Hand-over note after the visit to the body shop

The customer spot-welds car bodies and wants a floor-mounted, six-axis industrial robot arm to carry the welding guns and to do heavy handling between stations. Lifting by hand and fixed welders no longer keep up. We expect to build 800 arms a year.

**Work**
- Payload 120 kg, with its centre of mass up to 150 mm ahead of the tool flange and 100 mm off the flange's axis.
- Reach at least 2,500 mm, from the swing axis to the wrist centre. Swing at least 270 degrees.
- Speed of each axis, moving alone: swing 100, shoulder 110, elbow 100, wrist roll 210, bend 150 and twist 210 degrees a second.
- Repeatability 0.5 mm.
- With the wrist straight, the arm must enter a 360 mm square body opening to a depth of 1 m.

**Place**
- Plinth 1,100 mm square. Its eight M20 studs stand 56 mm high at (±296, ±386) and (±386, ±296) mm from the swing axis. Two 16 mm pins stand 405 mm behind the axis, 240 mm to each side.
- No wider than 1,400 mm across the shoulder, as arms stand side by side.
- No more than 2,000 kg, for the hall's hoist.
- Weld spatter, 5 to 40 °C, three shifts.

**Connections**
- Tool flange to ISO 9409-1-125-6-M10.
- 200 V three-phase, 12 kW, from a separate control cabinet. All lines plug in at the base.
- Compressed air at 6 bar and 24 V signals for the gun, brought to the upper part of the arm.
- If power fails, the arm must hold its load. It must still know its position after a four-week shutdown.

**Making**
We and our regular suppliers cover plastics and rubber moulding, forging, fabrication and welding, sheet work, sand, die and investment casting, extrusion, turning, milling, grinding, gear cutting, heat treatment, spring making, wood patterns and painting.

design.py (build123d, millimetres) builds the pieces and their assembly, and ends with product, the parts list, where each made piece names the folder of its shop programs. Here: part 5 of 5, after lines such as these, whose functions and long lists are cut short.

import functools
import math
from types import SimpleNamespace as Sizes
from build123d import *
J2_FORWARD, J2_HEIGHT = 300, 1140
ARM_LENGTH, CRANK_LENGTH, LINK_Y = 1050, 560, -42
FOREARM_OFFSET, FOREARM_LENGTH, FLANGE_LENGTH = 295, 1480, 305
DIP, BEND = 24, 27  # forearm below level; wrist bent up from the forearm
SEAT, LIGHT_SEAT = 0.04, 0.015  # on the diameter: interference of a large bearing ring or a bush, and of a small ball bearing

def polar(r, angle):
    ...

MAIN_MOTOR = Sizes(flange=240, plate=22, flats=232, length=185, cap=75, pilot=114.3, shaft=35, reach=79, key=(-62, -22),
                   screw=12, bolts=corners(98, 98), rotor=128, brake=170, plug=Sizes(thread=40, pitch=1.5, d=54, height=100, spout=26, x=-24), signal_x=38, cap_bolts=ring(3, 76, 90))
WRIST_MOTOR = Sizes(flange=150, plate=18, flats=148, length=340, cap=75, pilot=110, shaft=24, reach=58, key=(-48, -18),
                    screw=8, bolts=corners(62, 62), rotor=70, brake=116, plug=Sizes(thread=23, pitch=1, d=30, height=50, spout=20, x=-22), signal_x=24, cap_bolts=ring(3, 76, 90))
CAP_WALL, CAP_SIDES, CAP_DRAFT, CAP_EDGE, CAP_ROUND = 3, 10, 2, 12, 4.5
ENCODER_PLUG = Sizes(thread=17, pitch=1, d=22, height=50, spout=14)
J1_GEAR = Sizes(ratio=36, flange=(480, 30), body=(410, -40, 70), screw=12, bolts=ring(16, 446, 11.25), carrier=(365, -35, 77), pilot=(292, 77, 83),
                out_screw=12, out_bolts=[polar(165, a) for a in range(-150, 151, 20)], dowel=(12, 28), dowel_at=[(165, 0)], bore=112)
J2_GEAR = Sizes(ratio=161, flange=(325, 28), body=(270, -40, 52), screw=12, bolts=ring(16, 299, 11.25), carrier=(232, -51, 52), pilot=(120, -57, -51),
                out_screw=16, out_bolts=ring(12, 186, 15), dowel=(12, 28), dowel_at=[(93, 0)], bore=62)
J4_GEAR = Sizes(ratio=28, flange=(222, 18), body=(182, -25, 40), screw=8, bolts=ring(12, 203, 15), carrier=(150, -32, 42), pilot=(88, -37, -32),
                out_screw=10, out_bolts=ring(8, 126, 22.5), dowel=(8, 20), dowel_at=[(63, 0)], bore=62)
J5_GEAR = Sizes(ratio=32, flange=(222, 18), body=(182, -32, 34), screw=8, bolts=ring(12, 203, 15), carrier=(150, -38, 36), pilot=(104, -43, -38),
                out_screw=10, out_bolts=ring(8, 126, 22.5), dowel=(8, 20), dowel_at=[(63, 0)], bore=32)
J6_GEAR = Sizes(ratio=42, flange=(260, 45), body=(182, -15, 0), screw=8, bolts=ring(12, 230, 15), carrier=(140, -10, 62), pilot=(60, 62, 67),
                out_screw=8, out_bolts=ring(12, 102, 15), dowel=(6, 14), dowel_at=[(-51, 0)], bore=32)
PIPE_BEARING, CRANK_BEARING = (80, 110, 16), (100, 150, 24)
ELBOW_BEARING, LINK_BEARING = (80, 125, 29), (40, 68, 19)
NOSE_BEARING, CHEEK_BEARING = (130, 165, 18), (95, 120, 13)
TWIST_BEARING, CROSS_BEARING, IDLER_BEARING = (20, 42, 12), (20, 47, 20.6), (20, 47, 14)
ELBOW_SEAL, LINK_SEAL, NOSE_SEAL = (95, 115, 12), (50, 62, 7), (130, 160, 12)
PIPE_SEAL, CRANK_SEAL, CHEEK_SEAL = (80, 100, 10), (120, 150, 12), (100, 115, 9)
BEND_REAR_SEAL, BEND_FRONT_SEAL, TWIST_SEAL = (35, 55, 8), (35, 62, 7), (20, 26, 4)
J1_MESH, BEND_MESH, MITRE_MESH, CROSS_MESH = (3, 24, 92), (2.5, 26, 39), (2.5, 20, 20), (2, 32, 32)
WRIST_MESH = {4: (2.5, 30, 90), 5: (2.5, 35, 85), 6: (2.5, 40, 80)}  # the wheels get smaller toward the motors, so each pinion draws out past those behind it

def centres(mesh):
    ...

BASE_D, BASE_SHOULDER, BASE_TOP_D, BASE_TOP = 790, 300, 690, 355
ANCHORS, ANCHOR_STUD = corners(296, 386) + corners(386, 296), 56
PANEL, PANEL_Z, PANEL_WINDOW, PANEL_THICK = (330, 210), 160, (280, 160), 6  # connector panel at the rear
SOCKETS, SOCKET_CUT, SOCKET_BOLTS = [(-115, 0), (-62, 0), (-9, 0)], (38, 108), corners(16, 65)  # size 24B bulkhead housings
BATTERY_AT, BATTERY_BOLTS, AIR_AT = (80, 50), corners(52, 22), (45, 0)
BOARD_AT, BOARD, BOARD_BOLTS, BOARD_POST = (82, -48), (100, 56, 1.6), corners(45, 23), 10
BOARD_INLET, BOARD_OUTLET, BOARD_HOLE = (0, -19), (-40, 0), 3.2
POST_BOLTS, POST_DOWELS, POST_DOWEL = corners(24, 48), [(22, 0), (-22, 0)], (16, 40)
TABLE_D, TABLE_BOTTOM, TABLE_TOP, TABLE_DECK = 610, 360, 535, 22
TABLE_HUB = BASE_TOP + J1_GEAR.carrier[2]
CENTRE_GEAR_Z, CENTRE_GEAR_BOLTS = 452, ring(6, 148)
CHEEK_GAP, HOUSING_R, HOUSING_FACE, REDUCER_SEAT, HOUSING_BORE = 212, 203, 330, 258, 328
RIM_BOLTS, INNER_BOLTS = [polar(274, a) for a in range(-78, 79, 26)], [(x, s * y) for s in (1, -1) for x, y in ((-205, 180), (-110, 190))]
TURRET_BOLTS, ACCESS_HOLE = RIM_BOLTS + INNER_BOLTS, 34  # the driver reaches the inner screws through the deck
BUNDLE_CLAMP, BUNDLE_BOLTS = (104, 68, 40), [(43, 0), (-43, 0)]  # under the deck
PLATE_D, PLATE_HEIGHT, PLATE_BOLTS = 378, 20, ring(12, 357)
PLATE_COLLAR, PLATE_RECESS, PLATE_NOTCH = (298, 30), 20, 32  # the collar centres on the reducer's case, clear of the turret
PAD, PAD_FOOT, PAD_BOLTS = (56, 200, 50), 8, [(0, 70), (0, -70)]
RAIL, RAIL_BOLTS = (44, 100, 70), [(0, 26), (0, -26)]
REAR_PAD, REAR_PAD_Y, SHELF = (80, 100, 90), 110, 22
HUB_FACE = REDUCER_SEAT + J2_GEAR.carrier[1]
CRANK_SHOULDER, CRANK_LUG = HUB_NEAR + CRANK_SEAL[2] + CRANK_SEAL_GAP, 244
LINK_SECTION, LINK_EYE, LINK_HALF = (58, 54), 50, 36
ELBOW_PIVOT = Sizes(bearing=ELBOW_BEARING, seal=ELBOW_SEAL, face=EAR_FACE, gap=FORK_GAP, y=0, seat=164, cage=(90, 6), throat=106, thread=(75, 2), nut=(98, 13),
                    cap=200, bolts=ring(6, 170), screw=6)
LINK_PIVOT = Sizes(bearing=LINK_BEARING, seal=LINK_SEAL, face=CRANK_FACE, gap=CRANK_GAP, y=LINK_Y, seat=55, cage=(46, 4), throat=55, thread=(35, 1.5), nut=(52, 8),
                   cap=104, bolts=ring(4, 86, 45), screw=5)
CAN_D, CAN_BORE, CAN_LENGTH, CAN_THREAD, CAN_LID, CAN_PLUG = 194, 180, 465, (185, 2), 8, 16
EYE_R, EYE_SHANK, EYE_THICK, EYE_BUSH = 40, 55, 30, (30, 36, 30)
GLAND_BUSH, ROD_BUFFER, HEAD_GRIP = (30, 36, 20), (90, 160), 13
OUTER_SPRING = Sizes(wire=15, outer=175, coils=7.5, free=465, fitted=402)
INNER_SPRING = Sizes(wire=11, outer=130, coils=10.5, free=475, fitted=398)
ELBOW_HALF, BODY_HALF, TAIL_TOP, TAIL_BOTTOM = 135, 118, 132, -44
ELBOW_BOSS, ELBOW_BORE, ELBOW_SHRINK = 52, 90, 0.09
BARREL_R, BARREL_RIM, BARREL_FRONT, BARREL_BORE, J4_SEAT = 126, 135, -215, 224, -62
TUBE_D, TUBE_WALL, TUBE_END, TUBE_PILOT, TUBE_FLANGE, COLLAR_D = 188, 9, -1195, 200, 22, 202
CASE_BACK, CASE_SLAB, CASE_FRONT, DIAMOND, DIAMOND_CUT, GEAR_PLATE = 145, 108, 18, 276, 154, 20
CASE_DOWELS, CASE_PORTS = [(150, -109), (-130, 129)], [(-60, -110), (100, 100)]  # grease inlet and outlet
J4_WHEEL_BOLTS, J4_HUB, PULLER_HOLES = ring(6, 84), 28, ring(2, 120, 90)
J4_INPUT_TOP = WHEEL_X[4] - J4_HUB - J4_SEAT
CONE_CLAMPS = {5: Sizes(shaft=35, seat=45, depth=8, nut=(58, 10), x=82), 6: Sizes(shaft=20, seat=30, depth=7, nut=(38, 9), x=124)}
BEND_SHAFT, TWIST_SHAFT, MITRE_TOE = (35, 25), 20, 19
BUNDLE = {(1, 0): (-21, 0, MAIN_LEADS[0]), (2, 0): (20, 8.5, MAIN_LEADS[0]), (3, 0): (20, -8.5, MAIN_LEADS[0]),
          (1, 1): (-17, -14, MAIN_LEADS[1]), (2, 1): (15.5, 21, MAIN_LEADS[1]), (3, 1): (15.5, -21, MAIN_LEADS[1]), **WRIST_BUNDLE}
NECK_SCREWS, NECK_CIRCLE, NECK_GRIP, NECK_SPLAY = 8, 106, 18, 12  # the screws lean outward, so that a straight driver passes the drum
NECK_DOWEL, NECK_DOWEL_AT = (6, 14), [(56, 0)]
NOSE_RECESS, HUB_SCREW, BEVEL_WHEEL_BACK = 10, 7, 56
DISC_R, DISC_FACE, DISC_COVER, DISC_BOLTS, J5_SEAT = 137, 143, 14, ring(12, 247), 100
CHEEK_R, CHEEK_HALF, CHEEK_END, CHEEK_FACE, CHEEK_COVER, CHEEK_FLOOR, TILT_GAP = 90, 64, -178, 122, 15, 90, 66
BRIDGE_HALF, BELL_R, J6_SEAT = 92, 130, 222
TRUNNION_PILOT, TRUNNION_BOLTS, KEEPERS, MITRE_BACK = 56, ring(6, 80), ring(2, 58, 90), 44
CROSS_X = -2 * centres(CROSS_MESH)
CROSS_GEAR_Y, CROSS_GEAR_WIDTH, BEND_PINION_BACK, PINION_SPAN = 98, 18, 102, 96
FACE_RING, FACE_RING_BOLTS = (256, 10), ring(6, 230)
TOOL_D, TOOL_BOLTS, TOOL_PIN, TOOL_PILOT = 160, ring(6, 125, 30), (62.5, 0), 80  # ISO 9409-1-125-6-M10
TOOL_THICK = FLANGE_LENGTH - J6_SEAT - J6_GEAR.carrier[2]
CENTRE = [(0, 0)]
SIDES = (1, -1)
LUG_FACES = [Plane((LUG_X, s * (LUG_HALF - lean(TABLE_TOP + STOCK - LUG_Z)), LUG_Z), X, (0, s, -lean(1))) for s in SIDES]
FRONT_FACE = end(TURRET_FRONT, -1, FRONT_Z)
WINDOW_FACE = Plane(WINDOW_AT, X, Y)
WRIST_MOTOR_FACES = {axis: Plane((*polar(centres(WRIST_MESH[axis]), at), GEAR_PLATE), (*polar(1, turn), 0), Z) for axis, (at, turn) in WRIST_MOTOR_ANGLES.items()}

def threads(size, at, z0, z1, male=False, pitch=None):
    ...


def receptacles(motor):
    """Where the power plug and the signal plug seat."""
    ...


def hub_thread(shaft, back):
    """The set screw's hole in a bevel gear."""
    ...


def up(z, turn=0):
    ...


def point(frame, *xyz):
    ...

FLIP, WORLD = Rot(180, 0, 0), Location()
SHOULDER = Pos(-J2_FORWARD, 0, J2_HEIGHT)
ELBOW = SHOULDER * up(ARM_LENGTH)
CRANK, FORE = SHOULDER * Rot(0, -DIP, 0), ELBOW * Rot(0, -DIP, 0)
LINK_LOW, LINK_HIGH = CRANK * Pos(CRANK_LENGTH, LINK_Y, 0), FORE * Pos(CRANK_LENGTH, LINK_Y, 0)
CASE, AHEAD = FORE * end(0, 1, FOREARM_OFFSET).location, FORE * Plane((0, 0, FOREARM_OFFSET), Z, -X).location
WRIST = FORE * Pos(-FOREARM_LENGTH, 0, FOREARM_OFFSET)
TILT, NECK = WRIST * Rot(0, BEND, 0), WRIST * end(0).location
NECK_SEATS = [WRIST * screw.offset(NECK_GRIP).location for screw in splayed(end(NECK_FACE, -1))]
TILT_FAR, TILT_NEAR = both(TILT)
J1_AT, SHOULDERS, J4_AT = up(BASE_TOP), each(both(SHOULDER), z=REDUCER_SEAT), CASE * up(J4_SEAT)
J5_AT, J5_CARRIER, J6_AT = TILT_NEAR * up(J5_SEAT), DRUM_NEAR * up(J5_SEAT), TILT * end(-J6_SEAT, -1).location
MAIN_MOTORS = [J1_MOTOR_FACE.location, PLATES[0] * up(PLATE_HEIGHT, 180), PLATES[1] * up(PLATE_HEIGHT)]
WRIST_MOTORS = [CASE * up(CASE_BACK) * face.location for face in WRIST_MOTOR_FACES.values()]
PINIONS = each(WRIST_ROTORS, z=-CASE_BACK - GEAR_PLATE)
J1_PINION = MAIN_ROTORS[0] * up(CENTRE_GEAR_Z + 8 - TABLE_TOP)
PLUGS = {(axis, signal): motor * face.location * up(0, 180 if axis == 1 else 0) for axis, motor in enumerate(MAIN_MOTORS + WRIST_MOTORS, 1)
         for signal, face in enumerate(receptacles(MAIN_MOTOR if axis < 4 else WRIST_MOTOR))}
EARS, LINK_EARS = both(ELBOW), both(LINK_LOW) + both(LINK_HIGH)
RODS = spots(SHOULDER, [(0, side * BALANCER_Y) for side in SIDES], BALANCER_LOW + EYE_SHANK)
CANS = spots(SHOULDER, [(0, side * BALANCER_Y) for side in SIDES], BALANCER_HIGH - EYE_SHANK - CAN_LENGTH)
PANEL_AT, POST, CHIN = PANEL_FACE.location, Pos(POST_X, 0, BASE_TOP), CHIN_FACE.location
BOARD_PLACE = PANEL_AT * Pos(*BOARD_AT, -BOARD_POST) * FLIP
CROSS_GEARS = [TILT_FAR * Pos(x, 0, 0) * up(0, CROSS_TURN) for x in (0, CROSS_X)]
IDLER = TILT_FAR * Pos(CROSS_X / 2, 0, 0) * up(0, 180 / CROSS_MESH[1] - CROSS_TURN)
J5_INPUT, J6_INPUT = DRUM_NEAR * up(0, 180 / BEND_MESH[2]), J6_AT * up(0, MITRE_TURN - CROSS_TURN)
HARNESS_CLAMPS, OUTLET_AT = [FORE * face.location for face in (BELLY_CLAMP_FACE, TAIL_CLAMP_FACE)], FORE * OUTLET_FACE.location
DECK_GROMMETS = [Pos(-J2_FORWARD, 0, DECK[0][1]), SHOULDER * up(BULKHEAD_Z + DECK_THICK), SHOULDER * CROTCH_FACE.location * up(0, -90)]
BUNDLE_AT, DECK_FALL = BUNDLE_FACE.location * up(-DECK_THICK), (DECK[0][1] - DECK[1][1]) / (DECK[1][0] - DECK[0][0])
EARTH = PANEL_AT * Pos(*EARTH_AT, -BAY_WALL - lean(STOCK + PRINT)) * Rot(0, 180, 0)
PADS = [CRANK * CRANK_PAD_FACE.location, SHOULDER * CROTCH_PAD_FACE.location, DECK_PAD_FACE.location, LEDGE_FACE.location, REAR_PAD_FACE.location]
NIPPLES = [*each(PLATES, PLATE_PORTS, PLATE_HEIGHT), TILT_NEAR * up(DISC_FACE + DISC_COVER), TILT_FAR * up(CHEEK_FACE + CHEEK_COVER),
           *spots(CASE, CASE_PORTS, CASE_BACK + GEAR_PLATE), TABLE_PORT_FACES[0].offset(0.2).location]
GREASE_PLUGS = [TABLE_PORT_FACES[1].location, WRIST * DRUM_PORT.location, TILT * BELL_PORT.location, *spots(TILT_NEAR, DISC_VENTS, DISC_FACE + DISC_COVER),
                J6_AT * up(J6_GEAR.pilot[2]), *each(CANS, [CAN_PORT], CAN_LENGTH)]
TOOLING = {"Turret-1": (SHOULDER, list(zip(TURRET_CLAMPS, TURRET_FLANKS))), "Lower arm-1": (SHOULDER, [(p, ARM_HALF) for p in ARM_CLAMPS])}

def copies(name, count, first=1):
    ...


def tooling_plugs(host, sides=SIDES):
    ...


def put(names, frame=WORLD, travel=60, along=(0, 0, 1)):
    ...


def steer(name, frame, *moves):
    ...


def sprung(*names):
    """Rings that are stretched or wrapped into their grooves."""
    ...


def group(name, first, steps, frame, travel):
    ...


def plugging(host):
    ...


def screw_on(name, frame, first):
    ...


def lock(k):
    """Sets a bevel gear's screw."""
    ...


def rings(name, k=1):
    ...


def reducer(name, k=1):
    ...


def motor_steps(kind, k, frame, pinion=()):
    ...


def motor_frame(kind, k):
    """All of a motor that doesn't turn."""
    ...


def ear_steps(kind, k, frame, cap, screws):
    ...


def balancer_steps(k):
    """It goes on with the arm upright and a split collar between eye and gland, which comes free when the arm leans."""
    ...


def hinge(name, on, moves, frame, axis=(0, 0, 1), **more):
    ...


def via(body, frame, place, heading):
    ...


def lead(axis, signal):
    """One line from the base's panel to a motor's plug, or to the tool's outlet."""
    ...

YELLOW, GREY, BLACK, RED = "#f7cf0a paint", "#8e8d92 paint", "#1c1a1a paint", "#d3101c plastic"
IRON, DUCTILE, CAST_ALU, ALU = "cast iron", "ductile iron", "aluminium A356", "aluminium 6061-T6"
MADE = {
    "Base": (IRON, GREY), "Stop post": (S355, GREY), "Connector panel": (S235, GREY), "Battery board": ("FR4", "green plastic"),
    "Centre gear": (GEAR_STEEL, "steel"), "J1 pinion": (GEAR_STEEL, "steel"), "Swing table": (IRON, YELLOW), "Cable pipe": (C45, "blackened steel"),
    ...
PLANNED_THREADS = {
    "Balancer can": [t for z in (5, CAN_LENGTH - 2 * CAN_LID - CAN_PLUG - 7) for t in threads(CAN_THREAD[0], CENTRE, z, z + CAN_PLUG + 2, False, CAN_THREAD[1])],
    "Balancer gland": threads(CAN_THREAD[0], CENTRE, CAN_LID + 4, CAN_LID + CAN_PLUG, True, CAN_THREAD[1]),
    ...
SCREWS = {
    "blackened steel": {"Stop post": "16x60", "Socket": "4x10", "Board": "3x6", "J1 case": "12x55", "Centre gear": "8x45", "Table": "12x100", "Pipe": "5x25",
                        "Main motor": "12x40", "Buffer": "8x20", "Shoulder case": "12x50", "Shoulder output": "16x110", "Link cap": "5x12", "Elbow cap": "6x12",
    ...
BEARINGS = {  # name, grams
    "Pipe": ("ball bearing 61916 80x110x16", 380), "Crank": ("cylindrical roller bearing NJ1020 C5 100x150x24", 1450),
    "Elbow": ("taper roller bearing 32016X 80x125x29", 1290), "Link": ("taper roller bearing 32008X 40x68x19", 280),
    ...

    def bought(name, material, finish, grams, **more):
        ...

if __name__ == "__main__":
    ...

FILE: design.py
    def motor_pieces(kind, motor, name, grams):
        top = motor.length + motor.cap - CAP_WALL
        plugs = [{"male": True, "d": plug.thread, "pitch": plug.pitch, "from": list(f.origin), "to": list(f.offset(9).origin)}
                 for f, plug in zip(receptacles(motor), (motor.plug, ENCODER_PLUG))]
        return {f"{kind} motor stator": bought(name, "steel", BLACK, grams[0], threads=plugs), f"{kind} motor rotor": bought(name, "steel", "steel", grams[1]),
                f"{kind} motor brake": bought(name, "steel", "blackened steel", grams[2]),
                f"{kind} motor encoder": bought(name, "aluminium", "aluminium", grams[3], threads=threads(4, motor.cap_bolts, top, top - 12))}

    def reducer_pieces(axis, gear, name, grams, case=(), output=(), sleeve=()):
        name = f"{name}, {gear.ratio}:1, with main bearings and seals"
        return {f"{axis} reducer {part}": bought(name, "steel", "steel" if part == "input" else "blackened steel", g, threads=list(t))
                for part, g, t in zip(("case", "output", "input"), grams, (case, output, sleeve))}

    def output_threads(gear, z, depth):
        return threads(gear.out_screw, gear.out_bolts, z, z + depth)

    def held(datum, *seats, position=0.05):
        """Seats (x, y, z, diameter) that are held to H7 from one datum face."""
        return {"general": "ISO 2768-mK", "datums": [datum], "features": [{"at": at, "d": d, "size": "H7", "position": position, "ra": 1.6} for *at, d in seats]}

    def centred(piece, pilot, fit, *seats, position=0.04):
        """Adds the pilot (a point on its skin) as second datum, and seats (x, y, z, diameter, band) that run true to it."""
        close = [{"at": at, "d": d, "size": band, "position": position, "ra": 0.8} for *at, d, band in seats]
        return {**piece, "datums": [*piece["datums"], pilot], "features": [{"at": pilot, "size": fit, "ra": 0.8}, *close, *piece["features"]]}

    def pressed(host, *names):
        return [[name, host, "press"] for name in names]

    def geared(follows, drive, ratio, follower, driver, **more):
        return {"follows": follows, "drive": drive, "ratio": ratio, "between": [follower, driver], **more}

    WRIST_STAGE, ACROSS = {axis: -mesh[2] / mesh[1] for axis, mesh in WRIST_MESH.items()}, (0, 1, 0)
    LINK_SEATS = [(CRANK_LENGTH, LINK_Y + side * (LINK_PIVOT.seat + 10), 0, LINK_BEARING[1] - SEAT) for side in SIDES]
    product = {
        "name": "Six-axis industrial robot arm",
        "yearly": 800,
        "pieces": {
            **{name: {"folder": name.lower().replace(" ", "_"), "material": material, "finish": finish, **({"threads": PLANNED_THREADS[name]} if name in PLANNED_THREADS else {})}
               for name, (material, finish) in MADE.items()},
            "Far link cap": {"folder": "link_cap", "material": ALU, "finish": YELLOW},
            **{f"{name} screw": {"bought": f"ISO4762 M{size}", "finish": finish} for finish, sizes in SCREWS.items() for name, size in sizes.items()},
            **{f"{name} screw": {"bought": "ISO7380 M6x12", "finish": finish}
               for name, finish in (("Idler", "blackened steel"), ("Front cover", YELLOW), ("Window", BLACK), ("Harness cover", YELLOW), ("Harness clamp", YELLOW))},
            "Panel screw": {"bought": "ISO7380 M6x16", "finish": "zinc steel"},
            **{f"{kind} cap screw": {"bought": "ISO7380 M4x10", "finish": "#d3101c paint"} for kind in ("Main", "Wrist")},
            **{f"{name} bearing {part} ring": bought(kind, "bearing steel 100Cr6", "steel", round(grams * share))
               for name, (kind, grams) in BEARINGS.items() for part, share in (("inner", 0.35), ("outer", 0.65))},
            **motor_pieces("Main", MAIN_MOTOR, "AC servo motor 200 V 4.5 kW, 38 N m and 40 A at stall, 3000 rpm at most, with brake 55 N m, thermal protector and absolute encoder", (22000, 9000, 4500, 500)),
            **motor_pieces("Wrist", WRIST_MOTOR, "AC servo motor 200 V 1.8 kW, 12 N m and 13 A at stall, 3000 rpm at most, with brake 15 N m, thermal protector and absolute encoder", (10000, 3700, 1800, 500)),
            **reducer_pieces("J1", J1_GEAR, "hollow two-stage cycloidal reducer, rated 3136 N m", (36000, 41000, 3000),
                             output=output_threads(J1_GEAR, J1_GEAR.carrier[2], -24), sleeve=threads(8, CENTRE_GEAR_BOLTS, CENTRE_GEAR_Z - BASE_TOP, CENTRE_GEAR_Z - BASE_TOP - 12)),
            **reducer_pieces("Shoulder", J2_GEAR, "two-stage cycloidal reducer, rated 4900 N m", (15000, 31000, 1600)),
            **reducer_pieces("J4", J4_GEAR, "hollow two-stage cycloidal reducer, rated 780 N m", (5500, 8500, 2000),
                             sleeve=threads(6, J4_WHEEL_BOLTS, J4_INPUT_TOP, J4_INPUT_TOP - 12)),
            **reducer_pieces("J5", J5_GEAR, "two-stage cycloidal reducer, rated 780 N m", (5500, 9000, 500)),
            **reducer_pieces("J6", J6_GEAR, "flanged two-stage cycloidal reducer, rated 490 N m", (13000, 8000, 600),
                             case=threads(5, FACE_RING_BOLTS, J6_GEAR.flange[1], J6_GEAR.flange[1] - 12),
                             output=output_threads(J6_GEAR, J6_GEAR.carrier[2], -24) + threads(10, CENTRE, J6_GEAR.pilot[2], J6_GEAR.pilot[2] - 14)),
            # the bevel gears are cut and lapped in pairs, to these sizes, by a gear maker
            "Mitre gear": bought("hardened mitre bevel gear, module 2.5, 20 teeth", "steel", "steel", 150, threads=hub_thread(TWIST_SHAFT, MITRE_BACK)),
            "Bevel pinion": bought("hardened bevel pinion, module 2.5, 26 teeth", "steel", "steel", 560, threads=hub_thread(BEND_SHAFT[0], BEND_PINION_BACK)),
            "Bevel wheel": bought("hardened bevel wheel, module 2.5, 39 teeth", "steel", "steel", 560, threads=hub_thread(TWIST_SHAFT, BEVEL_WHEEL_BACK)),
            **{f"{name} seal": bought("radial shaft seal DIN 3760 {}x{}x{}".format(*size), "rubber NBR", "black rubber", grams)
               for name, size, grams in (("Elbow", ELBOW_SEAL, 70), ("Link", LINK_SEAL, 14), ("Nose", NOSE_SEAL, 150), ("Pipe", PIPE_SEAL, 50), ("Crank", CRANK_SEAL, 125),
                                         ("Cheek", CHEEK_SEAL, 45), ("Bend rear", BEND_REAR_SEAL, 20), ("Bend front", BEND_FRONT_SEAL, 27), ("Twist", TWIST_SEAL, 2))},
            "Hub cover": bought("rubber-cased end cover 130x12", "rubber NBR", "black rubber", 130),
            **{f"J{axis} cone clamp": bought(f"cone clamping set with central nut {size.shaft}x{size.seat}", "steel", "steel", grams)
               for (axis, size), grams in zip(CONE_CLAMPS.items(), (150, 65))},
            "Mitre shim": bought("shim ring pack DIN 988 20x28, 2.5 thick", "steel", "steel", 6),
            **{f"{name} locknut": bought(f"self-locking bearing nut {kind}", "steel", "steel", grams, threads=threads(p.thread[0], CENTRE, 0, p.nut[1], False, p.thread[1]))
               for name, kind, p, grams in (("Elbow", "KM15 M75x2", ELBOW_PIVOT, 290), ("Link", "KM7 M35x1.5", LINK_PIVOT, 60))},
            **{name: bought(f"keyed right-angle circular plug M{size.thread}, {rating}", "zinc", "#2b2b28 paint", grams, threads=threads(size.thread, CENTRE, 0, 10, False, size.pitch))
               for name, size, rating, grams in (("Main motor plug", MAIN_MOTOR.plug, "600 V, 75 A lasting, 150 A for 5 s", 480),
                                                 ("Wrist motor plug", WRIST_MOTOR.plug, "600 V, 30 A", 130), ("Encoder plug", ENCODER_PLUG, "12 pins, 60 V, 3 A", 60))},
            "Plate O-ring": bought("O-ring 334x3", "rubber NBR", "black rubber", 9),
            "Motor O-ring": bought("O-ring 124x3", "rubber NBR", "black rubber", 3),
            "Sleeve O-ring": bought("O-ring 67x2.5", "rubber NBR", "black rubber", 1.3),
            "Steady O-ring": bought("O-ring 22x1.5", "rubber NBR", "black rubber", 0.2),
            "Balancer bush": bought("self-lubricating bronze bush 30x36x30", "phosphor bronze", "bronze", 80),
            "Gland bush": bought("self-lubricating bronze bush 30x36x20", "phosphor bronze", "bronze", 55),
            "Piston guide ring": bought("bronze-filled PTFE guide band 5.6x2.5 for a 180 bore, ISO 10766", "PTFE", "bronze", 24, flexible=True),
            "Rod buffer": bought("elastomer spring tube 90x30x160, 90 Shore A", "rubber NBR", "black rubber", 1100),
            "Thrust washer": bought("PTFE-lined bronze thrust washer 20x36x1.5", "phosphor bronze", "bronze", 8),
            "Idler circlip": bought("circlip for bores DIN 472 47x1.75", "spring steel", "blackened steel", 7),
            "Idler washer": bought("wide washer 6.4x25x1.5", "steel", "zinc steel", 5),
            "Shaft bush": bought("oil-filled sintered bronze bush 20x26x20", "sintered bronze", "bronze", 30),
            "Bend key": bought("parallel key DIN 6885 10x6x25", "steel", "steel", 11),
            "Twist key": bought("parallel key DIN 6885 6x6x18", "steel", "steel", 5),
            "Grease nipple": bought("grease nipple DIN 71412 M10x1.5", "steel", YELLOW, 9, threads=threads(10, CENTRE, 0, -7, True)),
            "Grease plug": bought("hexagon socket screw plug M10x1.5", "steel", YELLOW, 4, threads=threads(10, CENTRE, 0, -8, True)),
            "Bearing keeper screw": bought("wide-flange button screw M5x10", "steel", "blackened steel", 3, threads=threads(5, CENTRE, 0, -10, True)),
            "Swing buffer": bought("rubber stop buffer 64x34 with stud M10", "rubber NR", "black rubber", 190, threads=threads(10, CENTRE, 0, -16, True)),
            **{f"{name} buffer": bought("polyurethane buffer {}x{}x{} on a steel foot, {} Shore A".format(*size, shore), "polyurethane rubber", finish, grams)
               for name, size, shore, finish, grams in (("Shoulder", PAD, 90, "black rubber", 1250), ("Rear", REAR_PAD, 90, "black rubber", 1250),
                                                        ("Linkage", RAIL, 95, "black rubber", 570), ("Crank", RAIL, 95, "#e0b010 plastic", 570))},
            "Grommet": bought("split strain-relief grommet 44 for two cables", "rubber NBR", YELLOW, 30),
            "Deck grommet": bought("split strain-relief grommet 56x84 for eight lines", "rubber NBR", "black rubber", 110),
            "Access stopper": bought("rubber stopper 34x28", "rubber NBR", YELLOW, 30),
            "Bundle clamp": bought("split cable clamp, rubber lined, for fourteen lines", "PA6", "black plastic", 260, threads=threads(6, BUNDLE_BOLTS, 0, -18)),
            "Air inlet": bought("bulkhead push-in fitting M16 for a 10 hose", "brass", "zinc steel", 50, threads=threads(16, CENTRE, 0, -PANEL_THICK - 8, True)),
            "Tool outlet": bought("outlet block with a self-closing air coupling and a 12-pin socket, 24 V 3 A", "aluminium", YELLOW, 260),
            "Pipe bush": bought("ribbed cable bush for a 70 pipe end", "PA6", "black plastic", 7),
            "Tooling plug": bought("ribbed blanking plug 9", "HDPE", YELLOW, 0.4),
            "Harness clamp": bought("split cable clamp, rubber lined, for eight lines", "aluminium", BLACK, 150),
            "Earth lug": bought("toothed ring terminal M6, 6 mm2", "copper", "zinc steel", 3),
            **{name: bought("heavy-duty connector, bulkhead housing 24B with keyed modular insert and cable grip frame, 500 V, 100 A power contacts", *part)
               for name, *part in (("Harness socket", "aluminium", GREY, 260), ("Power module", "PC", "grey plastic", 40), ("Signal module", "PC", "grey plastic", 17))},
            "Battery box": bought("battery box with four 1.5 V AA cells, 6 V 2.5 Ah", "ABS", "black plastic", 160),
            "Board post": bought("hexagon spacer M3x10, male-female", "brass", "brass", 2, threads=threads(3, CENTRE, 0, -PANEL_THICK, True) + threads(3, CENTRE, BOARD_POST, 3)),
            "Anchor stud": bought("bonded anchor stud M20", "steel", "zinc steel", 140, threads=threads(20, CENTRE, 0, ANCHOR_STUD, True)),
            "Anchor nut": {"bought": "ISO4032 M20"}, "Anchor washer": {"bought": "ISO7089 M20"}, "Piston nut": {"bought": "ISO4032 M16"},
            "Pinion set screw": {"bought": "ISO4026 M8x10"}, "Sleeve set screw": {"bought": "ISO4026 M6x10"}, "Hub set screw": {"bought": "ISO4026 M5x5"}, "Turret dowel": {"bought": "ISO2338 12x40"},
            "Gear plate dowel": {"bought": "ISO2338 8x28"}, "Side cover dowel": {"bought": "ISO2338 6x24"}, "Stop post dowel": {"bought": "ISO2338 {}x{}".format(*POST_DOWEL)},
            **{f"{name} dowel": bought("diamond locating pin {}x{}, hardened and ground".format(*size), "steel", "steel", grams)
               for name, size, grams in (("Main output", J1_GEAR.dowel, 20), ("Wrist output", J4_GEAR.dowel, 6), ("Flange", NECK_DOWEL, 2.5))},
        },
        "bodies": {
            "base": ["Base-1"],
            "turret": ["Turret-1", "Swing table-1", "J1 reducer output-1", "Cable pipe-1", "Pipe bearing inner ring-1", "Front cover-1", "Window cover-1", "Shoulder buffer-1",
                       *copies("Crank buffer", 2), "Rear buffer-1", "Deck grommet-1", *copies("Buffer screw", 6, 7), "Grease nipple-13", "Grease plug-1", *copies("Pipe bush", 2),
                       "Main output dowel-1", "Bundle clamp-1", *copies("Bundle clamp screw", 2), *copies("Access stopper", 4),
                       *copies("Motor O-ring", 2), *tooling_plugs("Turret-1"),
                       *[c for name, n in (("Table screw", 16), ("Swing buffer", 2), ("Pipe screw", 4), ("Turret dowel", 2), ("Turret screw", len(TURRET_BOLTS)), ("Front cover screw", 8),
                                           ("Harness cover", 4), ("Harness cover screw", 8),
                                           ("Window screw", 4), ("Grommet", 2), ("Buffer screw", 2), ("Shoulder reducer case", 2), ("Shoulder case screw", 32), ("Motor plate", 2),
                                           ("Plate O-ring", 2), ("Motor plate screw", 24), ("Grease nipple", 8), ("Balancer pin", 2), ("Balancer cap", 2), ("Balancer cap screw", 2))
                         for c in copies(name, n)], *[c for k in (1, 2, 3) for c in motor_frame("Main", k)]],
            "J1 input": ["J1 reducer input-1", "Centre gear-1", "Pipe bearing outer ring-1", "Pipe seal-1", *copies("Centre gear screw", 6)],
            "J1 rotor": ["Main motor rotor-1", "J1 pinion-1", "Pinion set screw-1"],
            "J2 rotor": ["Main motor rotor-2", "Shoulder reducer input-1"],
            "J3 rotor": ["Main motor rotor-3", "Shoulder reducer input-2"],
            "lower arm": ["Lower arm-1", "Shoulder reducer output-1", "Crank bearing outer ring-1", *copies("Shoulder output screw", 12), *copies("Elbow cap screw", 12),
                          "Linkage buffer-2", *copies("Buffer screw", 2, 5), *tooling_plugs("Lower arm-1"), "Main output dowel-2", "Crank seal-1", "Hub cover-1",
                          *copies("Deck grommet", 2, 2), *[c for name in ("seal", "bearing outer ring", "cap") for c in copies(f"Elbow {name}", 2)],
                          *[c for name in ("pin", "cap", "cap screw") for c in copies(f"Balancer {name}", 2, 3)]],
            "crank": ["Crank-1", "Shoulder reducer output-2", "Crank bearing inner ring-1", "Far counterweight-1", "Near counterweight-1", "Linkage buffer-1", "Main output dowel-3",
                      *copies("Shoulder output screw", 12, 13), *copies("Far weight screw", 2), *copies("Near weight screw", 2), *copies("Buffer screw", 2, 3), *copies("Link cap screw", 8),
                      "Link cap-1", "Far link cap-1", *copies("Link seal", 2), *copies("Link bearing outer ring", 2)],
            "rear link": ["Rear link-1", *copies("Link pin", 2), *copies("Link bearing inner ring", 4), *copies("Link locknut", 4), *copies("Link sleeve", 4)],
            **{f"balancer rod {k}": [f"Balancer {name}-{k}" for name in ("rod", "eye", "bush", "piston")] + [f"Piston nut-{k}", f"Piston guide ring-{k}", f"Rod buffer-{k}"] for k in (1, 2)},
            **{f"balancer can {k}": [f"Balancer {name}-{k}" for name in ("can", "gland", "head", "head screw", "outer spring", "inner spring")]
               + [f"Balancer eye-{k + 2}", f"Balancer bush-{k + 2}", f"Gland bush-{k}", f"Grease plug-{k + 6}"] for k in (1, 2)},
            "forearm": ["Elbow housing-1", "Elbow pin-1", "Forearm-1", "Gear case-1", "Gear plate-1", "J4 reducer case-1", "Nose bearing outer ring-1", "Nose seal-1",
                        "Twist bearing outer ring-1", *copies("Harness clamp", 2), "Tool outlet-1", "Nose ring-1", *copies("Nose ring screw", 6), *copies("Link cap screw", 8, 9),
                        *copies("Motor O-ring", 3, 3), *copies("Grease nipple", 2, 11), *copies("Elbow sleeve", 2),
                        *[c for name, n in (("Elbow bearing inner ring", 2), ("Elbow locknut", 2), ("Harness clamp screw", 6), ("J4 case screw", 12), ("Forearm screw", 12),
                                            ("Gear case screw", 12), ("Gear plate dowel", 2), ("Gear plate screw", 8)) for c in copies(name, n)],
                        "Link cap-2", "Far link cap-2", *copies("Link seal", 2, 3), *copies("Link bearing outer ring", 2, 3), *[c for k in (1, 2, 3) for c in motor_frame("Wrist", k)]],
            **{f"J{k + 3} rotor": [f"Wrist motor rotor-{k}", f"J{k + 3} pinion-1", f"Pinion set screw-{k + 1}"] for k in (1, 2, 3)},
            "J4 input": ["J4 reducer input-1", "J4 wheel-1", "Bend rear bearing outer ring-1", "Bend rear seal-1", *copies("J4 wheel screw", 6)],
            "wrist": ["Wrist housing-1", "J4 reducer output-1", "Roll flange-1", "Roll tube-1", "Roll nose-1", "Nose bearing inner ring-1", *copies("Bend front bearing outer ring", 2),
                      "J5 reducer output-1", "Wrist trunnion-1", "Cheek bearing inner ring-1", "Cross bearing outer ring-1", *copies("Roll flange screw", 8),
                      *copies("Neck screw", NECK_SCREWS), *copies("J5 output screw", 8), *copies("Trunnion screw", 6), *copies("Bearing keeper screw", 2), "Thrust sleeve-1",
                      "Sleeve O-ring-1", "Sleeve set screw-1", "Bend front seal-1", *copies("Wrist output dowel", 2), "Flange dowel-1", "Grease plug-2"],
            "bend shaft": ["Bend shaft-1", "J5 wheel-1", "Bevel pinion-1", "Bend rear bearing inner ring-1", *copies("Bend front bearing inner ring", 2),
                           *copies("Steady bush", 2), *copies("Steady O-ring", 4), *copies("Spacer tube", 3),
                           *copies("Bend key", 2), "Shaft bush-1", "Hub set screw-5", "J5 cone clamp-1", "Twist seal-1"],
            "J5 input": ["J5 reducer input-1", "Bevel wheel-1", "Hub set screw-6"],
            "tilting body": ["Tilting body-1", "J5 reducer case-1", "Wrist disc cover-1", "Cheek bearing outer ring-1", "Cross bearing outer ring-2",
                             "Idler washer-1", "Idler screw-1", *copies("Grease nipple", 2, 9), *copies("Grease plug", 3, 3), "Cheek seal-1", *tooling_plugs("Tilting body-1"),
                             "Wrist side cover-1", "Idler pin-1", "Idler bearing inner ring-1", "J6 reducer case-1", "Face ring-1", *copies("Bearing keeper screw", 4, 3),
                             *[c for name, n in (("J5 case screw", 12), ("Disc cover screw", 12), ("Side cover dowel", 2), ("Side cover screw", 10), ("J6 case screw", 12),
                                                 ("Face ring screw", 6)) for c in copies(name, n)]],
            "twist shaft": ["Twist shaft-1", "J6 wheel-1", "Mitre gear-1", "Twist bearing inner ring-1", "Hub set screw-1", *copies("Twist key", 2),
                            *copies("Thrust washer", 2), "Mitre shim-1", "J6 cone clamp-1"],
            **{f"cross shaft {k}": [f"Cross gear-{k}", f"Mitre gear-{k + 1}", f"Twist key-{k + 2}", f"Cross bearing inner ring-{k}",
                                    f"Mitre spacer-{k}", f"Hub set screw-{k + 1}"] for k in (1, 2)},
            "idler": ["Idler gear-1", "Idler bearing outer ring-1", "Idler circlip-1"],
            "J6 input": ["J6 reducer input-1", "Mitre gear-4", "Hub set screw-4"],
            "flange": ["Tool flange-1", "J6 reducer output-1", *copies("Tool flange screw", 12), "Flange dowel-2", "Grease plug-6"],
        },
        "joins": [
            # Full-penetration MIG seams in a 45 degree bevel, backed by the spigots; journal, pilot and both faces are ground after welding
            ["Roll flange-1", "Roll tube-1", "weld"], ["Roll nose-1", "Roll tube-1", "weld"],
            *pressed("Centre gear-1", "Pipe bearing outer ring-1", "Pipe seal-1"), *pressed("Base-1", *copies("Stop post dowel", 2)),
            *[[pin, host, "press"] for pin, host in zip([*copies("Main output dowel", 3), *copies("Wrist output dowel", 2), *copies("Flange dowel", 2)],
              ["J1 reducer output-1", *copies("Shoulder reducer output", 2), "J4 reducer output-1", "J5 reducer output-1", "Roll nose-1", "J6 reducer output-1"])],
            *pressed("Swing table-1", *copies("Turret dowel", 2)), *pressed("Turret-1", *copies("Balancer pin", 2)),
            *[[f"Grommet-{k}", f"Harness cover-{2 * k}", "snap"] for k in (1, 2)], ["Deck grommet-1", "Turret-1", "snap"], *pressed("Turret-1", *copies("Access stopper", 4)),
            *[[grommet, "Lower arm-1", "snap"] for grommet in copies("Deck grommet", 2, 2)], *pressed("Lower arm-1", "Crank seal-1", "Hub cover-1"),
            *pressed("Cable pipe-1", *copies("Pipe bush", 2)), *[join for host in TOOLING for join in pressed(host, *tooling_plugs(host))],  # their ribs aren't drawn
            *pressed("Lower arm-1", "Crank bearing outer ring-1", *copies("Elbow seal", 2), *copies("Elbow bearing outer ring", 2), *copies("Balancer pin", 2, 3)),
            *pressed("Crank-1", "Crank bearing inner ring-1", *copies("Link seal", 2), *copies("Link bearing outer ring", 2)),
            *[[f"Balancer bush-{k}", host, "press"] for k, host in enumerate(copies("Balancer eye", 4), 1)],
            *[join for k in (1, 2) for join in pressed(f"Balancer gland-{k}", f"Gland bush-{k}") + pressed(f"Balancer rod-{k}", f"Rod buffer-{k}")],
            *pressed("Elbow housing-1", "Elbow pin-1", *copies("Link seal", 2, 3), *copies("Link bearing outer ring", 2, 3)),
            *pressed("Nose ring-1", "Nose seal-1"), *pressed("Roll nose-1", "Nose bearing inner ring-1"),
            *pressed("Gear case-1", *copies("Gear plate dowel", 2)),  # m6 in H7 through holes, secured with retaining compound
            *pressed("J4 wheel-1", "Bend rear bearing outer ring-1", "Bend rear seal-1"), *pressed("Thrust sleeve-1", "Bend front seal-1", *copies("Bend front bearing outer ring", 2)),
            *pressed("Bend shaft-1", "Shaft bush-1", "Twist seal-1"),
            *[[f"J{axis} cone clamp-1", piece, "clamp"] for axis, shaft in ((5, "Bend shaft-1"), (6, "Twist shaft-1")) for piece in (shaft, f"J{axis} wheel-1")],
            *pressed("Wrist trunnion-1", "Cheek bearing inner ring-1"),
            *pressed("Tilting body-1", "Cheek seal-1", *tooling_plugs("Tilting body-1"), *copies("Side cover dowel", 2)),
            *pressed("Wrist side cover-1", "Idler pin-1"), *pressed("Idler gear-1", "Idler bearing outer ring-1"), ["Idler circlip-1", "Idler gear-1", "snap"],
            # The bevel gears are a light press fit at most: keys carry their torque, and set screws hold them in place
            *pressed("Bend shaft-1", "Bevel pinion-1"), *pressed("Twist shaft-1", "Mitre gear-1"),
            *[join for k in (1, 2) for join in pressed(f"Cross gear-{k}", f"Mitre gear-{k + 1}")],
            *pressed("J5 reducer input-1", "Bevel wheel-1"), *pressed("J6 reducer input-1", "Mitre gear-4"),
            # These rings are push fits on ground shafting, secured with retaining compound
            *pressed("Bend shaft-1", *copies("Bend front bearing inner ring", 2)), *pressed("Twist shaft-1", "Twist bearing inner ring-1"),
            # These are sliding fits, kept in place by their own balls or rollers: they float, or let a housing be drawn off
            *pressed("Cable pipe-1", "Pipe bearing inner ring-1"), *pressed("Forearm-1", "Nose bearing outer ring-1"), *pressed("Gear plate-1", "Twist bearing outer ring-1"),
            *pressed("Bend shaft-1", "Bend rear bearing inner ring-1"),
        ],
        # J2 and J3 are counted against the turret, and their ranges are listed as if apart: the controller also keeps crank and arm 25 to 160 degrees apart
        # Past the ranges a buffer meets first: J1 at 164, J2 73 forward and 69 back, the crank 26 below level and 111 above,
        # crank and arm at 24 and 161. J5 stops on its neck at 122. J4 and J6 have only the controller's limits.
        "joints": [
            hinge("J1 swing", "base", "turret", J1_AT, range=[-150, 150]),
            hinge("J2 shoulder", "turret", "lower arm", SHOULDER, ACROSS, range=[-72, 68], after={"J3 elbow": DIP}),
            hinge("J3 elbow", "turret", "crank", SHOULDER, ACROSS, range=[DIP - 110, DIP + 25], after={"J2 shoulder": -45}),
            hinge("elbow pivot", "lower arm", "forearm", ELBOW, ACROSS),
            hinge("link pivot", "crank", "rear link", LINK_LOW, ACROSS),
            hinge("J4 roll", "forearm", "wrist", J4_AT, range=[-240, 240]),
            hinge("J5 bend", "wrist", "tilting body", WRIST, ACROSS, range=[-120 - BEND, 120 - BEND]),
            hinge("J6 twist", "tilting body", "flange", J6_AT, range=[-360, 360]),
            *[hinge(f"balancer swing {k}", "turret", f"balancer rod {k}", RODS[k - 1] * up(-EYE_SHANK), ACROSS) for k in (1, 2)],
            *[hinge(f"balancer stroke {k}", f"balancer rod {k}", f"balancer can {k}", CANS[k - 1], type="slide") for k in (1, 2)],
            hinge("J1 input", "turret", "J1 input", up(CENTRE_GEAR_Z)),
            *[hinge(f"J{k} rotor", "turret" if k < 4 else "forearm", f"J{k} rotor", motor) for k, motor in enumerate(MAIN_MOTORS + WRIST_MOTORS, 1)],
            hinge("J4 input", "forearm", "J4 input", J4_AT),
            hinge("bend shaft", "wrist", "bend shaft", NECK), hinge("twist shaft", "wrist", "twist shaft", NECK),
            hinge("J5 input", "wrist", "J5 input", J5_INPUT), hinge("J6 input", "tilting body", "J6 input", J6_INPUT),
            hinge("cross shaft 1", "wrist", "cross shaft 1", CROSS_GEARS[0]), hinge("idler", "tilting body", "idler", IDLER),
            hinge("cross shaft 2", "tilting body", "cross shaft 2", CROSS_GEARS[1]),
        ],
        "loops": [{"between": ["rear link", "forearm"], "at": point(LINK_HIGH, 0, 0, 0), "axis": ACROSS},
                  *[{"between": [f"balancer can {k}", "lower arm"], "at": point(CANS[k - 1], 0, 0, CAN_LENGTH + EYE_SHANK), "axis": ACROSS} for k in (1, 2)]],
        # The wrist is a differential: a roll of J4 also turns the J5 and J6 rotors, and a bend of J5 the J6 rotor. Each rotor follows its own axis only
        "couples": [
            geared("J1 input", "J1 swing", -J1_GEAR.ratio, "J1 reducer input-1", "J1 reducer output-1", unit=True),
            geared("J1 rotor", "J1 input", -J1_MESH[2] / J1_MESH[1], "J1 pinion-1", "Centre gear-1"),
            geared("J2 rotor", "J2 shoulder", J2_GEAR.ratio, "Shoulder reducer input-1", "Shoulder reducer output-1", unit=True),
            geared("J3 rotor", "J3 elbow", -J2_GEAR.ratio, "Shoulder reducer input-2", "Shoulder reducer output-2", unit=True),
            geared("J4 input", "J4 roll", J4_GEAR.ratio, "J4 reducer input-1", "J4 reducer output-1", unit=True),
            geared("J4 rotor", "J4 input", WRIST_STAGE[4], "J4 pinion-1", "J4 wheel-1"),
            geared("J5 input", "J5 bend", J5_GEAR.ratio, "J5 reducer input-1", "J5 reducer case-1", unit=True),
            geared("bend shaft", "J5 input", -BEND_MESH[2] / BEND_MESH[1], "Bevel pinion-1", "Bevel wheel-1"),
            geared("J5 rotor", "bend shaft", WRIST_STAGE[5], "J5 pinion-1", "J5 wheel-1"),
            geared("J6 input", "J6 twist", J6_GEAR.ratio, "J6 reducer input-1", "J6 reducer output-1", unit=True),
            geared("cross shaft 2", "J6 input", -1, "Mitre gear-3", "Mitre gear-4"),
            geared("idler", "cross shaft 2", -1, "Idler gear-1", "Cross gear-2"),
            geared("cross shaft 1", "idler", -1, "Cross gear-1", "Idler gear-1"),
            geared("twist shaft", "cross shaft 1", -1, "Mitre gear-1", "Mitre gear-2"),
            geared("J6 rotor", "twist shaft", WRIST_STAGE[6], "J6 pinion-1", "J6 wheel-1"),
        ],
        "springs": [{"copy": f"Balancer {kind} spring-{k}", "from": [f"balancer can {k}", point(CANS[k - 1], 0, 0, GLAND_BUSH[2])],
                     "to": [f"balancer rod {k}", point(CANS[k - 1], 0, 0, GLAND_BUSH[2] + size.fitted)]}
                    for k in (1, 2) for kind, size in (("outer", OUTER_SPRING), ("inner", INNER_SPRING))],
        "drives": [
            # rated: no more than the reducer's rating, or the motor's stall torque through its ratio less losses; at full speed a motor gives less
            # Weight and payload ask up to 2500 N m of J3, and 5450 of J2, of which the balancers leave its drive 2300 at most
            {"joint": "J1 swing", "by": ["Main motor stator-1", "Main motor rotor-1"], "rated": 3100, "peak": 7800, "speed": 100, "brake": True},
            {"joint": "J2 shoulder", "by": ["Main motor stator-2", "Main motor rotor-2"], "rated": 4800, "peak": 12000, "speed": 110, "brake": True},
            {"joint": "J3 elbow", "by": ["Main motor stator-3", "Main motor rotor-3"], "rated": 4800, "peak": 12000, "speed": 100, "brake": True},
            {"joint": "J4 roll", "by": ["Wrist motor stator-1", "Wrist motor rotor-1"], "rated": 780, "peak": 1900, "speed": 210, "brake": True},
            {"joint": "J5 bend", "by": ["Wrist motor stator-2", "Wrist motor rotor-2"], "rated": 780, "peak": 1900, "speed": 150, "brake": True, "with": "J4 roll"},
            {"joint": "J6 twist", "by": ["Wrist motor stator-3", "Wrist motor rotor-3"], "rated": 400, "peak": 1000, "speed": 210, "brake": True, "with": "J5 bend"},  # and with J4
        ],
        "tools": [{"on": "Tool flange-1", "at": point(TILT, -FLANGE_LENGTH, 0, 0), "payload_kg": 120}],
        # Rails, all from the cabinet through the base's sockets:
        #   servo power, 200 V three-phase from one amplifier an axis; the motors give 0.95 N m/A and 172 V at 3000 rpm, so their full torque ends below full speed:
        #     J1 to J3 40 A at stall and 100 A for a second, on 6 mm2; J4 to J6 13 A at stall and 30 A for a second, on 1.5 mm2
        #   brakes, 90 V DC, 0.5 A each from the brake relays, on a pair in each power lead
        #   earth: a core in each power lead bonds its motor, and through the bare flange its link, to the power socket; the base has its own lead and lug
        #   encoders and thermostats, 5 V, 0.3 A each from the servo board, on the signal leads
        #   encoder backup, 6 V, under 1 mA, from the battery box through the battery board into the signal socket's harness
        #   tool, 24 V 2 A with eight signals from the I/O board, and air at 6 bar from the air inlet, to the tool outlet on the forearm's tail
        # The power leads of J1 to J3 come from Harness socket-1, those of J4 to J6 from Harness socket-2, and all signal leads from Harness socket-3.
        # Breaker and fuses are in the cabinet. The stop buttons on cabinet and pendant, and the contact of the cell's fence, drop the servo contactors and the brake supply.
        "cables": [
            *[lead(*line) for line in sorted(BUNDLE)],
            {"d": 4, "finish": "black rubber", "through": [via("base", PANEL_AT, (*BATTERY_AT, -2), (0, 0, -1)), via("base", PANEL_AT, (BATTERY_AT[0], 8, -48), (0, -1, 0)),
                                                           via("base", BOARD_PLACE, (*BOARD_INLET, BOARD[2]), (0, 0, -1))]},
            {"d": 4, "finish": "black rubber", "through": [via("base", BOARD_PLACE, (*BOARD_OUTLET, BOARD[2]), (0, 0, 1)), via("base", PANEL_AT, (22, BOARD_AT[1], -34), (-1, 0, 0)),
                                                           via("base", PANEL_AT, (SOCKETS[2][0] + 11, BOARD_AT[1], PANEL_THICK - 18), (0, 0, 1))]},
            {"d": 5, "finish": "green plastic", "through": [via("base", PANEL_AT, (SOCKETS[0][0] + 8, 46, PANEL_THICK - 18), (0, 0, -1)),
                                                            via("base", PANEL_AT, (-122, 70, -48), (-1, 0, 0)), via("base", EARTH, (0, 22, 3.6), (0, -1, 0))]},
        ],
        "order": [
            {"put": ["Base-1"]}, put("Earth lug-1", EARTH, 20), put("Earth screw-1", EARTH, 25),
            *[put(copies(f"Anchor {name}", 8)) for name in ("stud", "washer", "nut")], put(copies("Stop post dowel", 2)), put("Stop post-1"), put(copies("Stop post screw", 4)),
            put(reducer("J1")), put(copies("J1 case screw", 16)),
            # On the bench press: a sleeve pushes the inner ring onto the pipe, which stands on its flange. Then the gear lies on a hollow anvil,
            # and a split ring under the pipe's flange presses the outer ring home, so that no force passes the balls
            *group("centre gear", ["Centre gear-1"], [put("Pipe seal-1"), *group("cable pipe", ["Cable pipe-1"], [
                put(rings("Pipe bearing"), FLIP, 190), put("Pipe bush-1"), put("Pipe bush-2", FLIP)], WORLD, 200)], WORLD, 160),
            put(copies("Centre gear screw", 6)), put("Main output dowel-1"),
            put("Swing table-1", travel=160), put(copies("Table screw", 16), travel=130), put("Grease nipple-13", NIPPLES[12], 20), put("Grease plug-1", GREASE_PLUGS[0], 20),
            put(copies("Pipe screw", 4)),  # they draw the pipe up to the deck, which leaves its shoulder 0.5 clear of the bearing
            *[put(f"Swing buffer-{k}", face.location) for k, face in enumerate(LUG_FACES, 1)],
            *motor_steps("Main", 1, MAIN_MOTORS[0], [put("J1 pinion-1", FLIP, 90), put("Pinion set screw-1", J1_PINION, 30, (-1, 0, 0))]),
            put(copies("Turret dowel", 2)), *group("plugged turret", ["Turret-1"], plugging("Turret-1"), WORLD, 300), put(copies("Turret screw", len(RIM_BOLTS))),
            put(copies("Turret screw", len(INNER_BOLTS), len(RIM_BOLTS) + 1), travel=480), put(copies("Access stopper", 4)),
            steer("Bundle clamp-1", WORLD, (-16, 0, -28), (-330, 0, 0)), put(copies("Bundle clamp screw", 2), BUNDLE_AT),
            put("Deck grommet-1"), *[put(names, PADS[k + 1], 90) for k in (1, 2) for names in (f"Crank buffer-{k}", copies("Buffer screw", 2, 2 * k + 5))],
            put("Rear buffer-1", PADS[4]), put(copies("Buffer screw", 2, 11), PADS[4], 110), put("Shoulder buffer-1", CHIN), put(copies("Buffer screw", 2), CHIN, 70),
            *group("arm and crank", ["Lower arm-1"], [*plugging("Lower arm-1"), put("Deck grommet-2", FLIP, 390), put("Deck grommet-3", DECK_GROMMETS[2]),
                   *[put(name, SHOULDERS[1]) for name in ("Hub cover-1", "Crank bearing outer ring-1", "Crank seal-1")],
                   # The bearing comes apart: its inner ring goes warm onto the crank, rib against the shoulder, and passes the seal's larger lip
                   *group("crank", ["Crank-1"], [put("Crank bearing inner ring-1", SHOULDERS[0])], SHOULDERS[1], 60)], WORLD, 480),
            # The reducers take their common centre from arm and crank, and settle in the turret's bores, which have 0.15 of play for 0.12 of position.
            # Only then are both cases screwed down, and the motor plates centred on them
            *[step for k, side in enumerate(SHOULDERS, 1) for step in (
                *group(f"shoulder reducer {k}", reducer("Shoulder", k), [put(f"Main output dowel-{k + 1}", side * FLIP)], side, 140),
                put(copies("Shoulder output screw", 12, 12 * k - 11), side, 150))],
            *[put(copies("Shoulder case screw", 16, 16 * k - 15), side, 100) for k, side in enumerate(SHOULDERS, 1)],

            *[step for k, side in enumerate(SHOULDERS, 1) for step in (
                *group(f"motor plate {k}", [f"Motor plate-{k}"], [put(f"Plate O-ring-{k}", side * FLIP), put(copies("Grease nipple", 4, 4 * k - 3), side)], side, 50),
                put(copies("Motor plate screw", 12, 12 * k - 11), side), put(f"Motor O-ring-{k}", side), *motor_steps("Main", k + 1, side),
                *[put(cover, side) for cover in copies("Harness cover", 2, 2 * k - 1)], put(copies("Harness cover screw", 4, 4 * k - 3), side), put(f"Grommet-{k}", side))],
            *[put(names, PADS[k - 1], 90) for k in (1, 2) for names in (f"Linkage buffer-{k}", copies("Buffer screw", 2, 2 * k + 1))],
            *group("elbow housing", ["Elbow housing-1"], screw_on("Harness clamp-1", HARNESS_CLAMPS[0], 1), WORLD, 280), put("Elbow pin-1", EARS[0], 440),
            *[step for k, ear in enumerate(EARS, 1) for step in ear_steps("Elbow", k, ear, f"Elbow cap-{k}", 6)],
            put("Rear link-1", CRANK, 340, (1, 0, 0)), put(copies("Link pin", 2), EARS[0], 230),
            *[step for k, cap in enumerate(("Far link cap-1", "Link cap-1", "Far link cap-2", "Link cap-2"), 1) for step in ear_steps("Link", k, LINK_EARS[k - 1], cap, 4)],
            *group("roll drive", ["Roll tube-1"], [put("Roll flange-1", CASE), put("Roll nose-1", AHEAD), put("Flange dowel-1", AHEAD),
                   *group("J4 reducer", reducer("J4"), [put("Wrist output dowel-1", AHEAD)], CASE, 60), put(copies("Roll flange screw", 8), CASE, 150)], CASE, 1300),
            put(copies("J4 case screw", 12), CASE, 90), put("Forearm-1", AHEAD, 1080), put(copies("Forearm screw", 12), AHEAD),
            put(rings("Nose bearing"), AHEAD, 120), *group("nose ring", ["Nose ring-1"], [put("Nose seal-1", CASE)], AHEAD, 100), put(copies("Nose ring screw", 6), AHEAD),
            put("Gear case-1", CASE, 100), put(copies("Gear case screw", 12), CASE, 170),
            put("J4 wheel-1", CASE, 130), put(copies("J4 wheel screw", 6), CASE, 140),
            # Each lip seal goes onto its shaft in plain sight, over the lead-in and a thin fitting sleeve that covers the keyseat
            *group("bend shaft", ["Bend shaft-1"], [
                put("Shaft bush-1", AHEAD), put("Spacer tube-1", CASE, 1540),
                *[step for k in (1, 2) for step in (*group(f"steady bush {k}", [f"Steady bush-{k}"], [sprung(*copies("Steady O-ring", 2, 2 * k - 1))], CASE, 1060),
                                                    put(f"Spacer tube-{k + 1}", CASE, 1030))],
                *group("pinion cartridge", ["Thrust sleeve-1"], [put(rings("Bend front bearing"), AHEAD), put(rings("Bend front bearing", 2), CASE),
                                                                 put("Bend front seal-1", CASE), sprung("Sleeve O-ring-1")], AHEAD, 200),
                put("Bend key-1", CASE, 20, (1, 0, 0)), put("Bevel pinion-1", AHEAD), lock(5)], AHEAD, 1400),
            put("Bend rear seal-1", CASE, 130), put(rings("Bend rear bearing"), CASE, 120),
            steer("Bend key-2", CASE, (5, 0, 0), (0, 0, 100)), put("J5 wheel-1", CASE, 100), put("J5 cone clamp-1", CASE, 70),
            *group("twist shaft", ["Twist shaft-1"], [put("Thrust washer-1", AHEAD), put("Mitre shim-1", AHEAD), put("Twist key-2", CASE, 20, (1, 0, 0)),
                                                      put("Mitre gear-1", AHEAD), lock(1)], AHEAD, 1640),
            put("Twist seal-1", CASE, 70), put("Thrust washer-2", CASE, 70),
            steer("Twist key-1", CASE, (12, 0, 0), (0, 0, 60)), put("J6 wheel-1", CASE), put("J6 cone clamp-1", CASE), put(rings("Twist bearing"), CASE),
            put(copies("Gear plate dowel", 2), CASE), put("Gear plate-1", CASE), put(copies("Gear plate screw", 8), CASE),
            put(copies("Grease nipple", 2, 11), CASE), put(copies("Motor O-ring", 3, 3), CASE),
            *[step for k, motor in enumerate(WRIST_MOTORS, 1)
              for step in motor_steps("Wrist", k, motor, [put(f"J{k + 3} pinion-1", AHEAD), put(f"Pinion set screw-{k + 1}", PINIONS[k - 1], 30, (-1, 0, 0))])],
            put("Wrist housing-1", AHEAD, 220), *[put(f"Neck screw-{k}", seat, 300) for k, seat in enumerate(NECK_SEATS, 1)],
            put("Sleeve set screw-1", GREASE_PLUGS[1], 20), put("Grease plug-2", GREASE_PLUGS[1], 20),
            *group("tilting body", ["Tilting body-1"], [put(tooling_plugs("Tilting body-1"), TILT_FAR, 220), put("Grease plug-3", GREASE_PLUGS[2], 60),
                                                        put(copies("Side cover dowel", 2), TILT_FAR)], J6_AT, 240),
            *group("J5 drive", reducer("J5"), [put("Wrist output dowel-2", TILT_FAR), put("Bevel wheel-1", TILT_FAR), lock(6)], TILT_NEAR, 140),
            put(copies("J5 output screw", 8), TILT_NEAR, 110), put(copies("J5 case screw", 12), TILT_NEAR, 70), put("Wrist disc cover-1", TILT_NEAR),
            put(copies("Disc cover screw", 12), TILT_NEAR), put("Grease nipple-9", TILT_NEAR), put(copies("Grease plug", 2, 4), TILT_NEAR), put("Cheek seal-1", TILT_FAR, 70),
            *group("trunnion", ["Wrist trunnion-1"], [put(rings("Cross bearing"), TILT_FAR), put(copies("Bearing keeper screw", 2), TILT_FAR), put("Cross gear-1", TILT_FAR, 90),
                                                      put("Mitre spacer-1", TILT_NEAR), put("Twist key-3", CROSS_GEARS[0], 20, (1, 0, 0)),
                                                      put("Mitre gear-2", TILT_NEAR), lock(2)], TILT_FAR, 120),
            put(copies("Trunnion screw", 6), TILT_FAR, 80), put(rings("Cheek bearing"), TILT_FAR),
            put(rings("Cross bearing", 2), TILT_FAR), put(copies("Bearing keeper screw", 4, 3), TILT_FAR),
            put("Cross gear-2", TILT_FAR, 120), steer("Mitre spacer-2", TILT, (0, -52, 0), (-140, 0, 0)),
            steer("Twist key-4", CROSS_GEARS[1], (5, 0, 0), (0, 0, -30), (-140, 0, 0)),
            {"group": "third mitre", "steps": [{"put": ["Mitre gear-3"]}, lock(3)]},  # its screw is only started here, and tightened through the bell
            steer("@third mitre", TILT, (0, -28, 0), (-140, 0, 0)),
            *group("side cover", ["Wrist side cover-1"], [put("Idler pin-1", TILT_NEAR),
                                                          *group("idler", ["Idler gear-1"], [put(rings("Idler bearing"), TILT_FAR), put("Idler circlip-1", TILT_FAR)], TILT_NEAR, 60),
                                                          put("Idler washer-1", TILT_NEAR), put("Idler screw-1", TILT_NEAR), put("Grease nipple-10", TILT_FAR)], TILT_FAR, 60),
            put(copies("Side cover screw", 10), TILT_FAR),
            *group("J6 drive", reducer("J6"), [put("Flange dowel-2", J6_AT), put("Mitre gear-4", J6_AT * FLIP), lock(4)], J6_AT, 100), put(copies("J6 case screw", 12), J6_AT, 70),
            put("Grease plug-6", J6_AT), put("Face ring-1", J6_AT), put(copies("Face ring screw", 6), J6_AT),
            put("Tool flange-1", J6_AT), put(copies("Tool flange screw", 12), J6_AT),
            put("Far counterweight-1", SHOULDERS[0]), put(copies("Far weight screw", 2), SHOULDERS[0], 240),
            put("Near counterweight-1", SHOULDERS[1]), put(copies("Near weight screw", 2), SHOULDERS[1], 170), *balancer_steps(1), *balancer_steps(2),
            *[put(f"{kind} motor plug-{k}", PLUGS[k + first, 0], 20) for kind, first in (("Main", 0), ("Wrist", 3)) for k in (1, 2, 3)],
            *[put(f"Encoder plug-{axis}", PLUGS[axis, 1], 20) for axis in range(1, 7)],
            *screw_on("Harness clamp-2", HARNESS_CLAMPS[1], 3), *screw_on("Tool outlet-1", OUTLET_AT, 5),
            *group("connector panel", ["Connector panel-1"], [put(copies("Harness socket", 3), PANEL_AT, 70),
                                                              *[put(module, PANEL_AT, 70) for module in copies("Power module", 6) + copies("Signal module", 7)],
                                                              put(["Battery box-1", "Air inlet-1"], PANEL_AT, 70), put(copies("Socket screw", 16), PANEL_AT),
                                                              put(copies("Board post", 4), BOARD_PLACE), put("Battery board-1", BOARD_PLACE),
                                                              put(copies("Board screw", 4), BOARD_PLACE)], PANEL_AT, 60),
            put(copies("Panel screw", 6), PANEL_AT), put("Front cover-1", FRONT_FACE.location), put(copies("Front cover screw", 8), FRONT_FACE.location),
            put("Window cover-1", WINDOW_FACE.location), put(copies("Window screw", 4), WINDOW_FACE.location),
        ],
        "show": [
            {"move": {"J1 swing": 45, "J2 shoulder": -45, "J3 elbow": -15, "J5 bend": -77}, "seconds": 1.4},
            {"move": {"J1 swing": 0, "J2 shoulder": 28, "J3 elbow": 35, "J4 roll": 90, "J5 bend": 30, "J6 twist": 90}, "seconds": 1.6},
            {"move": {"J1 swing": -105, "J2 shoulder": -30, "J3 elbow": 0, "J4 roll": 0, "J5 bend": -92, "J6 twist": 180}, "seconds": 1.8},
            {"move": {"J1 swing": 0, "J2 shoulder": 0, "J3 elbow": 0, "J5 bend": 0, "J6 twist": 0}, "seconds": 1.6},
        ],
        "tolerances": {
            "Base": held((0, 240, BASE_TOP), (0, 0, BASE_TOP - 15, J1_GEAR.body[0]), position=0.15),
            "Turret": held((0, 290, TABLE_TOP), *[(-J2_FORWARD, side * (REDUCER_SEAT - 20), J2_HEIGHT, J2_GEAR.body[0]) for side in SIDES], position=0.12),
            "Swing table": held((0, 178, TABLE_HUB), (0, 0, TABLE_HUB + 8, J1_GEAR.pilot[0]), (-centres(J1_MESH), 0, TABLE_TOP - 4, MAIN_MOTOR.pilot)),
            "Lower arm": centred(held((0, HUB_FACE, 125), *[(0, side * (ELBOW_PIVOT.seat + 10), ARM_LENGTH, ELBOW_BEARING[1] - SEAT) for side in SIDES], position=0.15),
                                 (0, HUB_FACE - 4, J2_GEAR.pilot[0] / 2), "H6", (0, CRANK_SHOULDER + 10, 0, CRANK_BEARING[1] - LIGHT_SEAT, "H6")),
            "Crank": centred(held((0, -HUB_FACE, 125), *LINK_SEATS, position=0.1),
                             (0, CRANK_SHOULDER + 10, (CRANK_BEARING[0] + LIGHT_SEAT) / 2), "js7", (0, 4 - HUB_FACE, 0, J2_GEAR.pilot[0], "H6"), position=0.025),
            "Motor plate": centred(held((0, 175, 0)), (*polar(J2_GEAR.body[0] / 2, 45), 10 - PLATE_COLLAR[1]), "H7", (0, 0, PLATE_HEIGHT / 2, MAIN_MOTOR.pilot, "H7")),
            "Tool flange": centred(held((0, 70, 0)), (0, J6_GEAR.pilot[0] / 2, 3), "H7", (0, 0, TOOL_THICK / 2, TOOL_D, "h8"), (0, 0, TOOL_THICK - 4, TOOL_PILOT, "H7")),
            "Rear link": held((0, LINK_HALF, 35), *[(0, 0, z, LINK_BEARING[0]) for z in (0, ARM_LENGTH)], position=0.2),
            "Elbow housing": held((0, 0, FOREARM_OFFSET + 123), *[(0, side * (ELBOW_HALF - 20), 0, ELBOW_BORE) for side in SIDES], *LINK_SEATS,
                                  (-10, 0, FOREARM_OFFSET, BARREL_BORE), (J4_SEAT - 10, 0, FOREARM_OFFSET, J4_GEAR.body[0]), position=0.12),
            "Gear case": held((0, 130, 0), *[(*p, CASE_BACK - 8, 8) for p in CASE_DOWELS]),
            "Gear plate": held((0, -100, 0), (0, 0, 6, TWIST_BEARING[1]), *[(*face.offset(-4).origin, WRIST_MOTOR.pilot) for face in WRIST_MOTOR_FACES.values()], position=0.06),
            "Tilting body": held((0, -J5_SEAT, 100), (0, 10 - J5_SEAT, 0, J5_GEAR.body[0]), (0, CHEEK_FLOOR - 6, 0, CHEEK_BEARING[1]),
                                 (CROSS_X, CHEEK_FLOOR - 6, 0, CROSS_BEARING[1]), (8 - J6_SEAT, 0, 0, J6_GEAR.body[0])),
            "Forearm": held((125, 0, 0), (0, 0, BARREL_FRONT - TUBE_END - 24, NOSE_BEARING[1]), position=0.15),
            "together": [["Swing table", "Turret"], ["Gear case", "Gear plate"], ["Tilting body", "Wrist side cover"]],
        },
        "spec": {"grams": 1700000, "volts": 200, "watts": 12000},
        "stands": False,
        "mounted": [*copies("Anchor stud", 8), "Base-1"],
    }
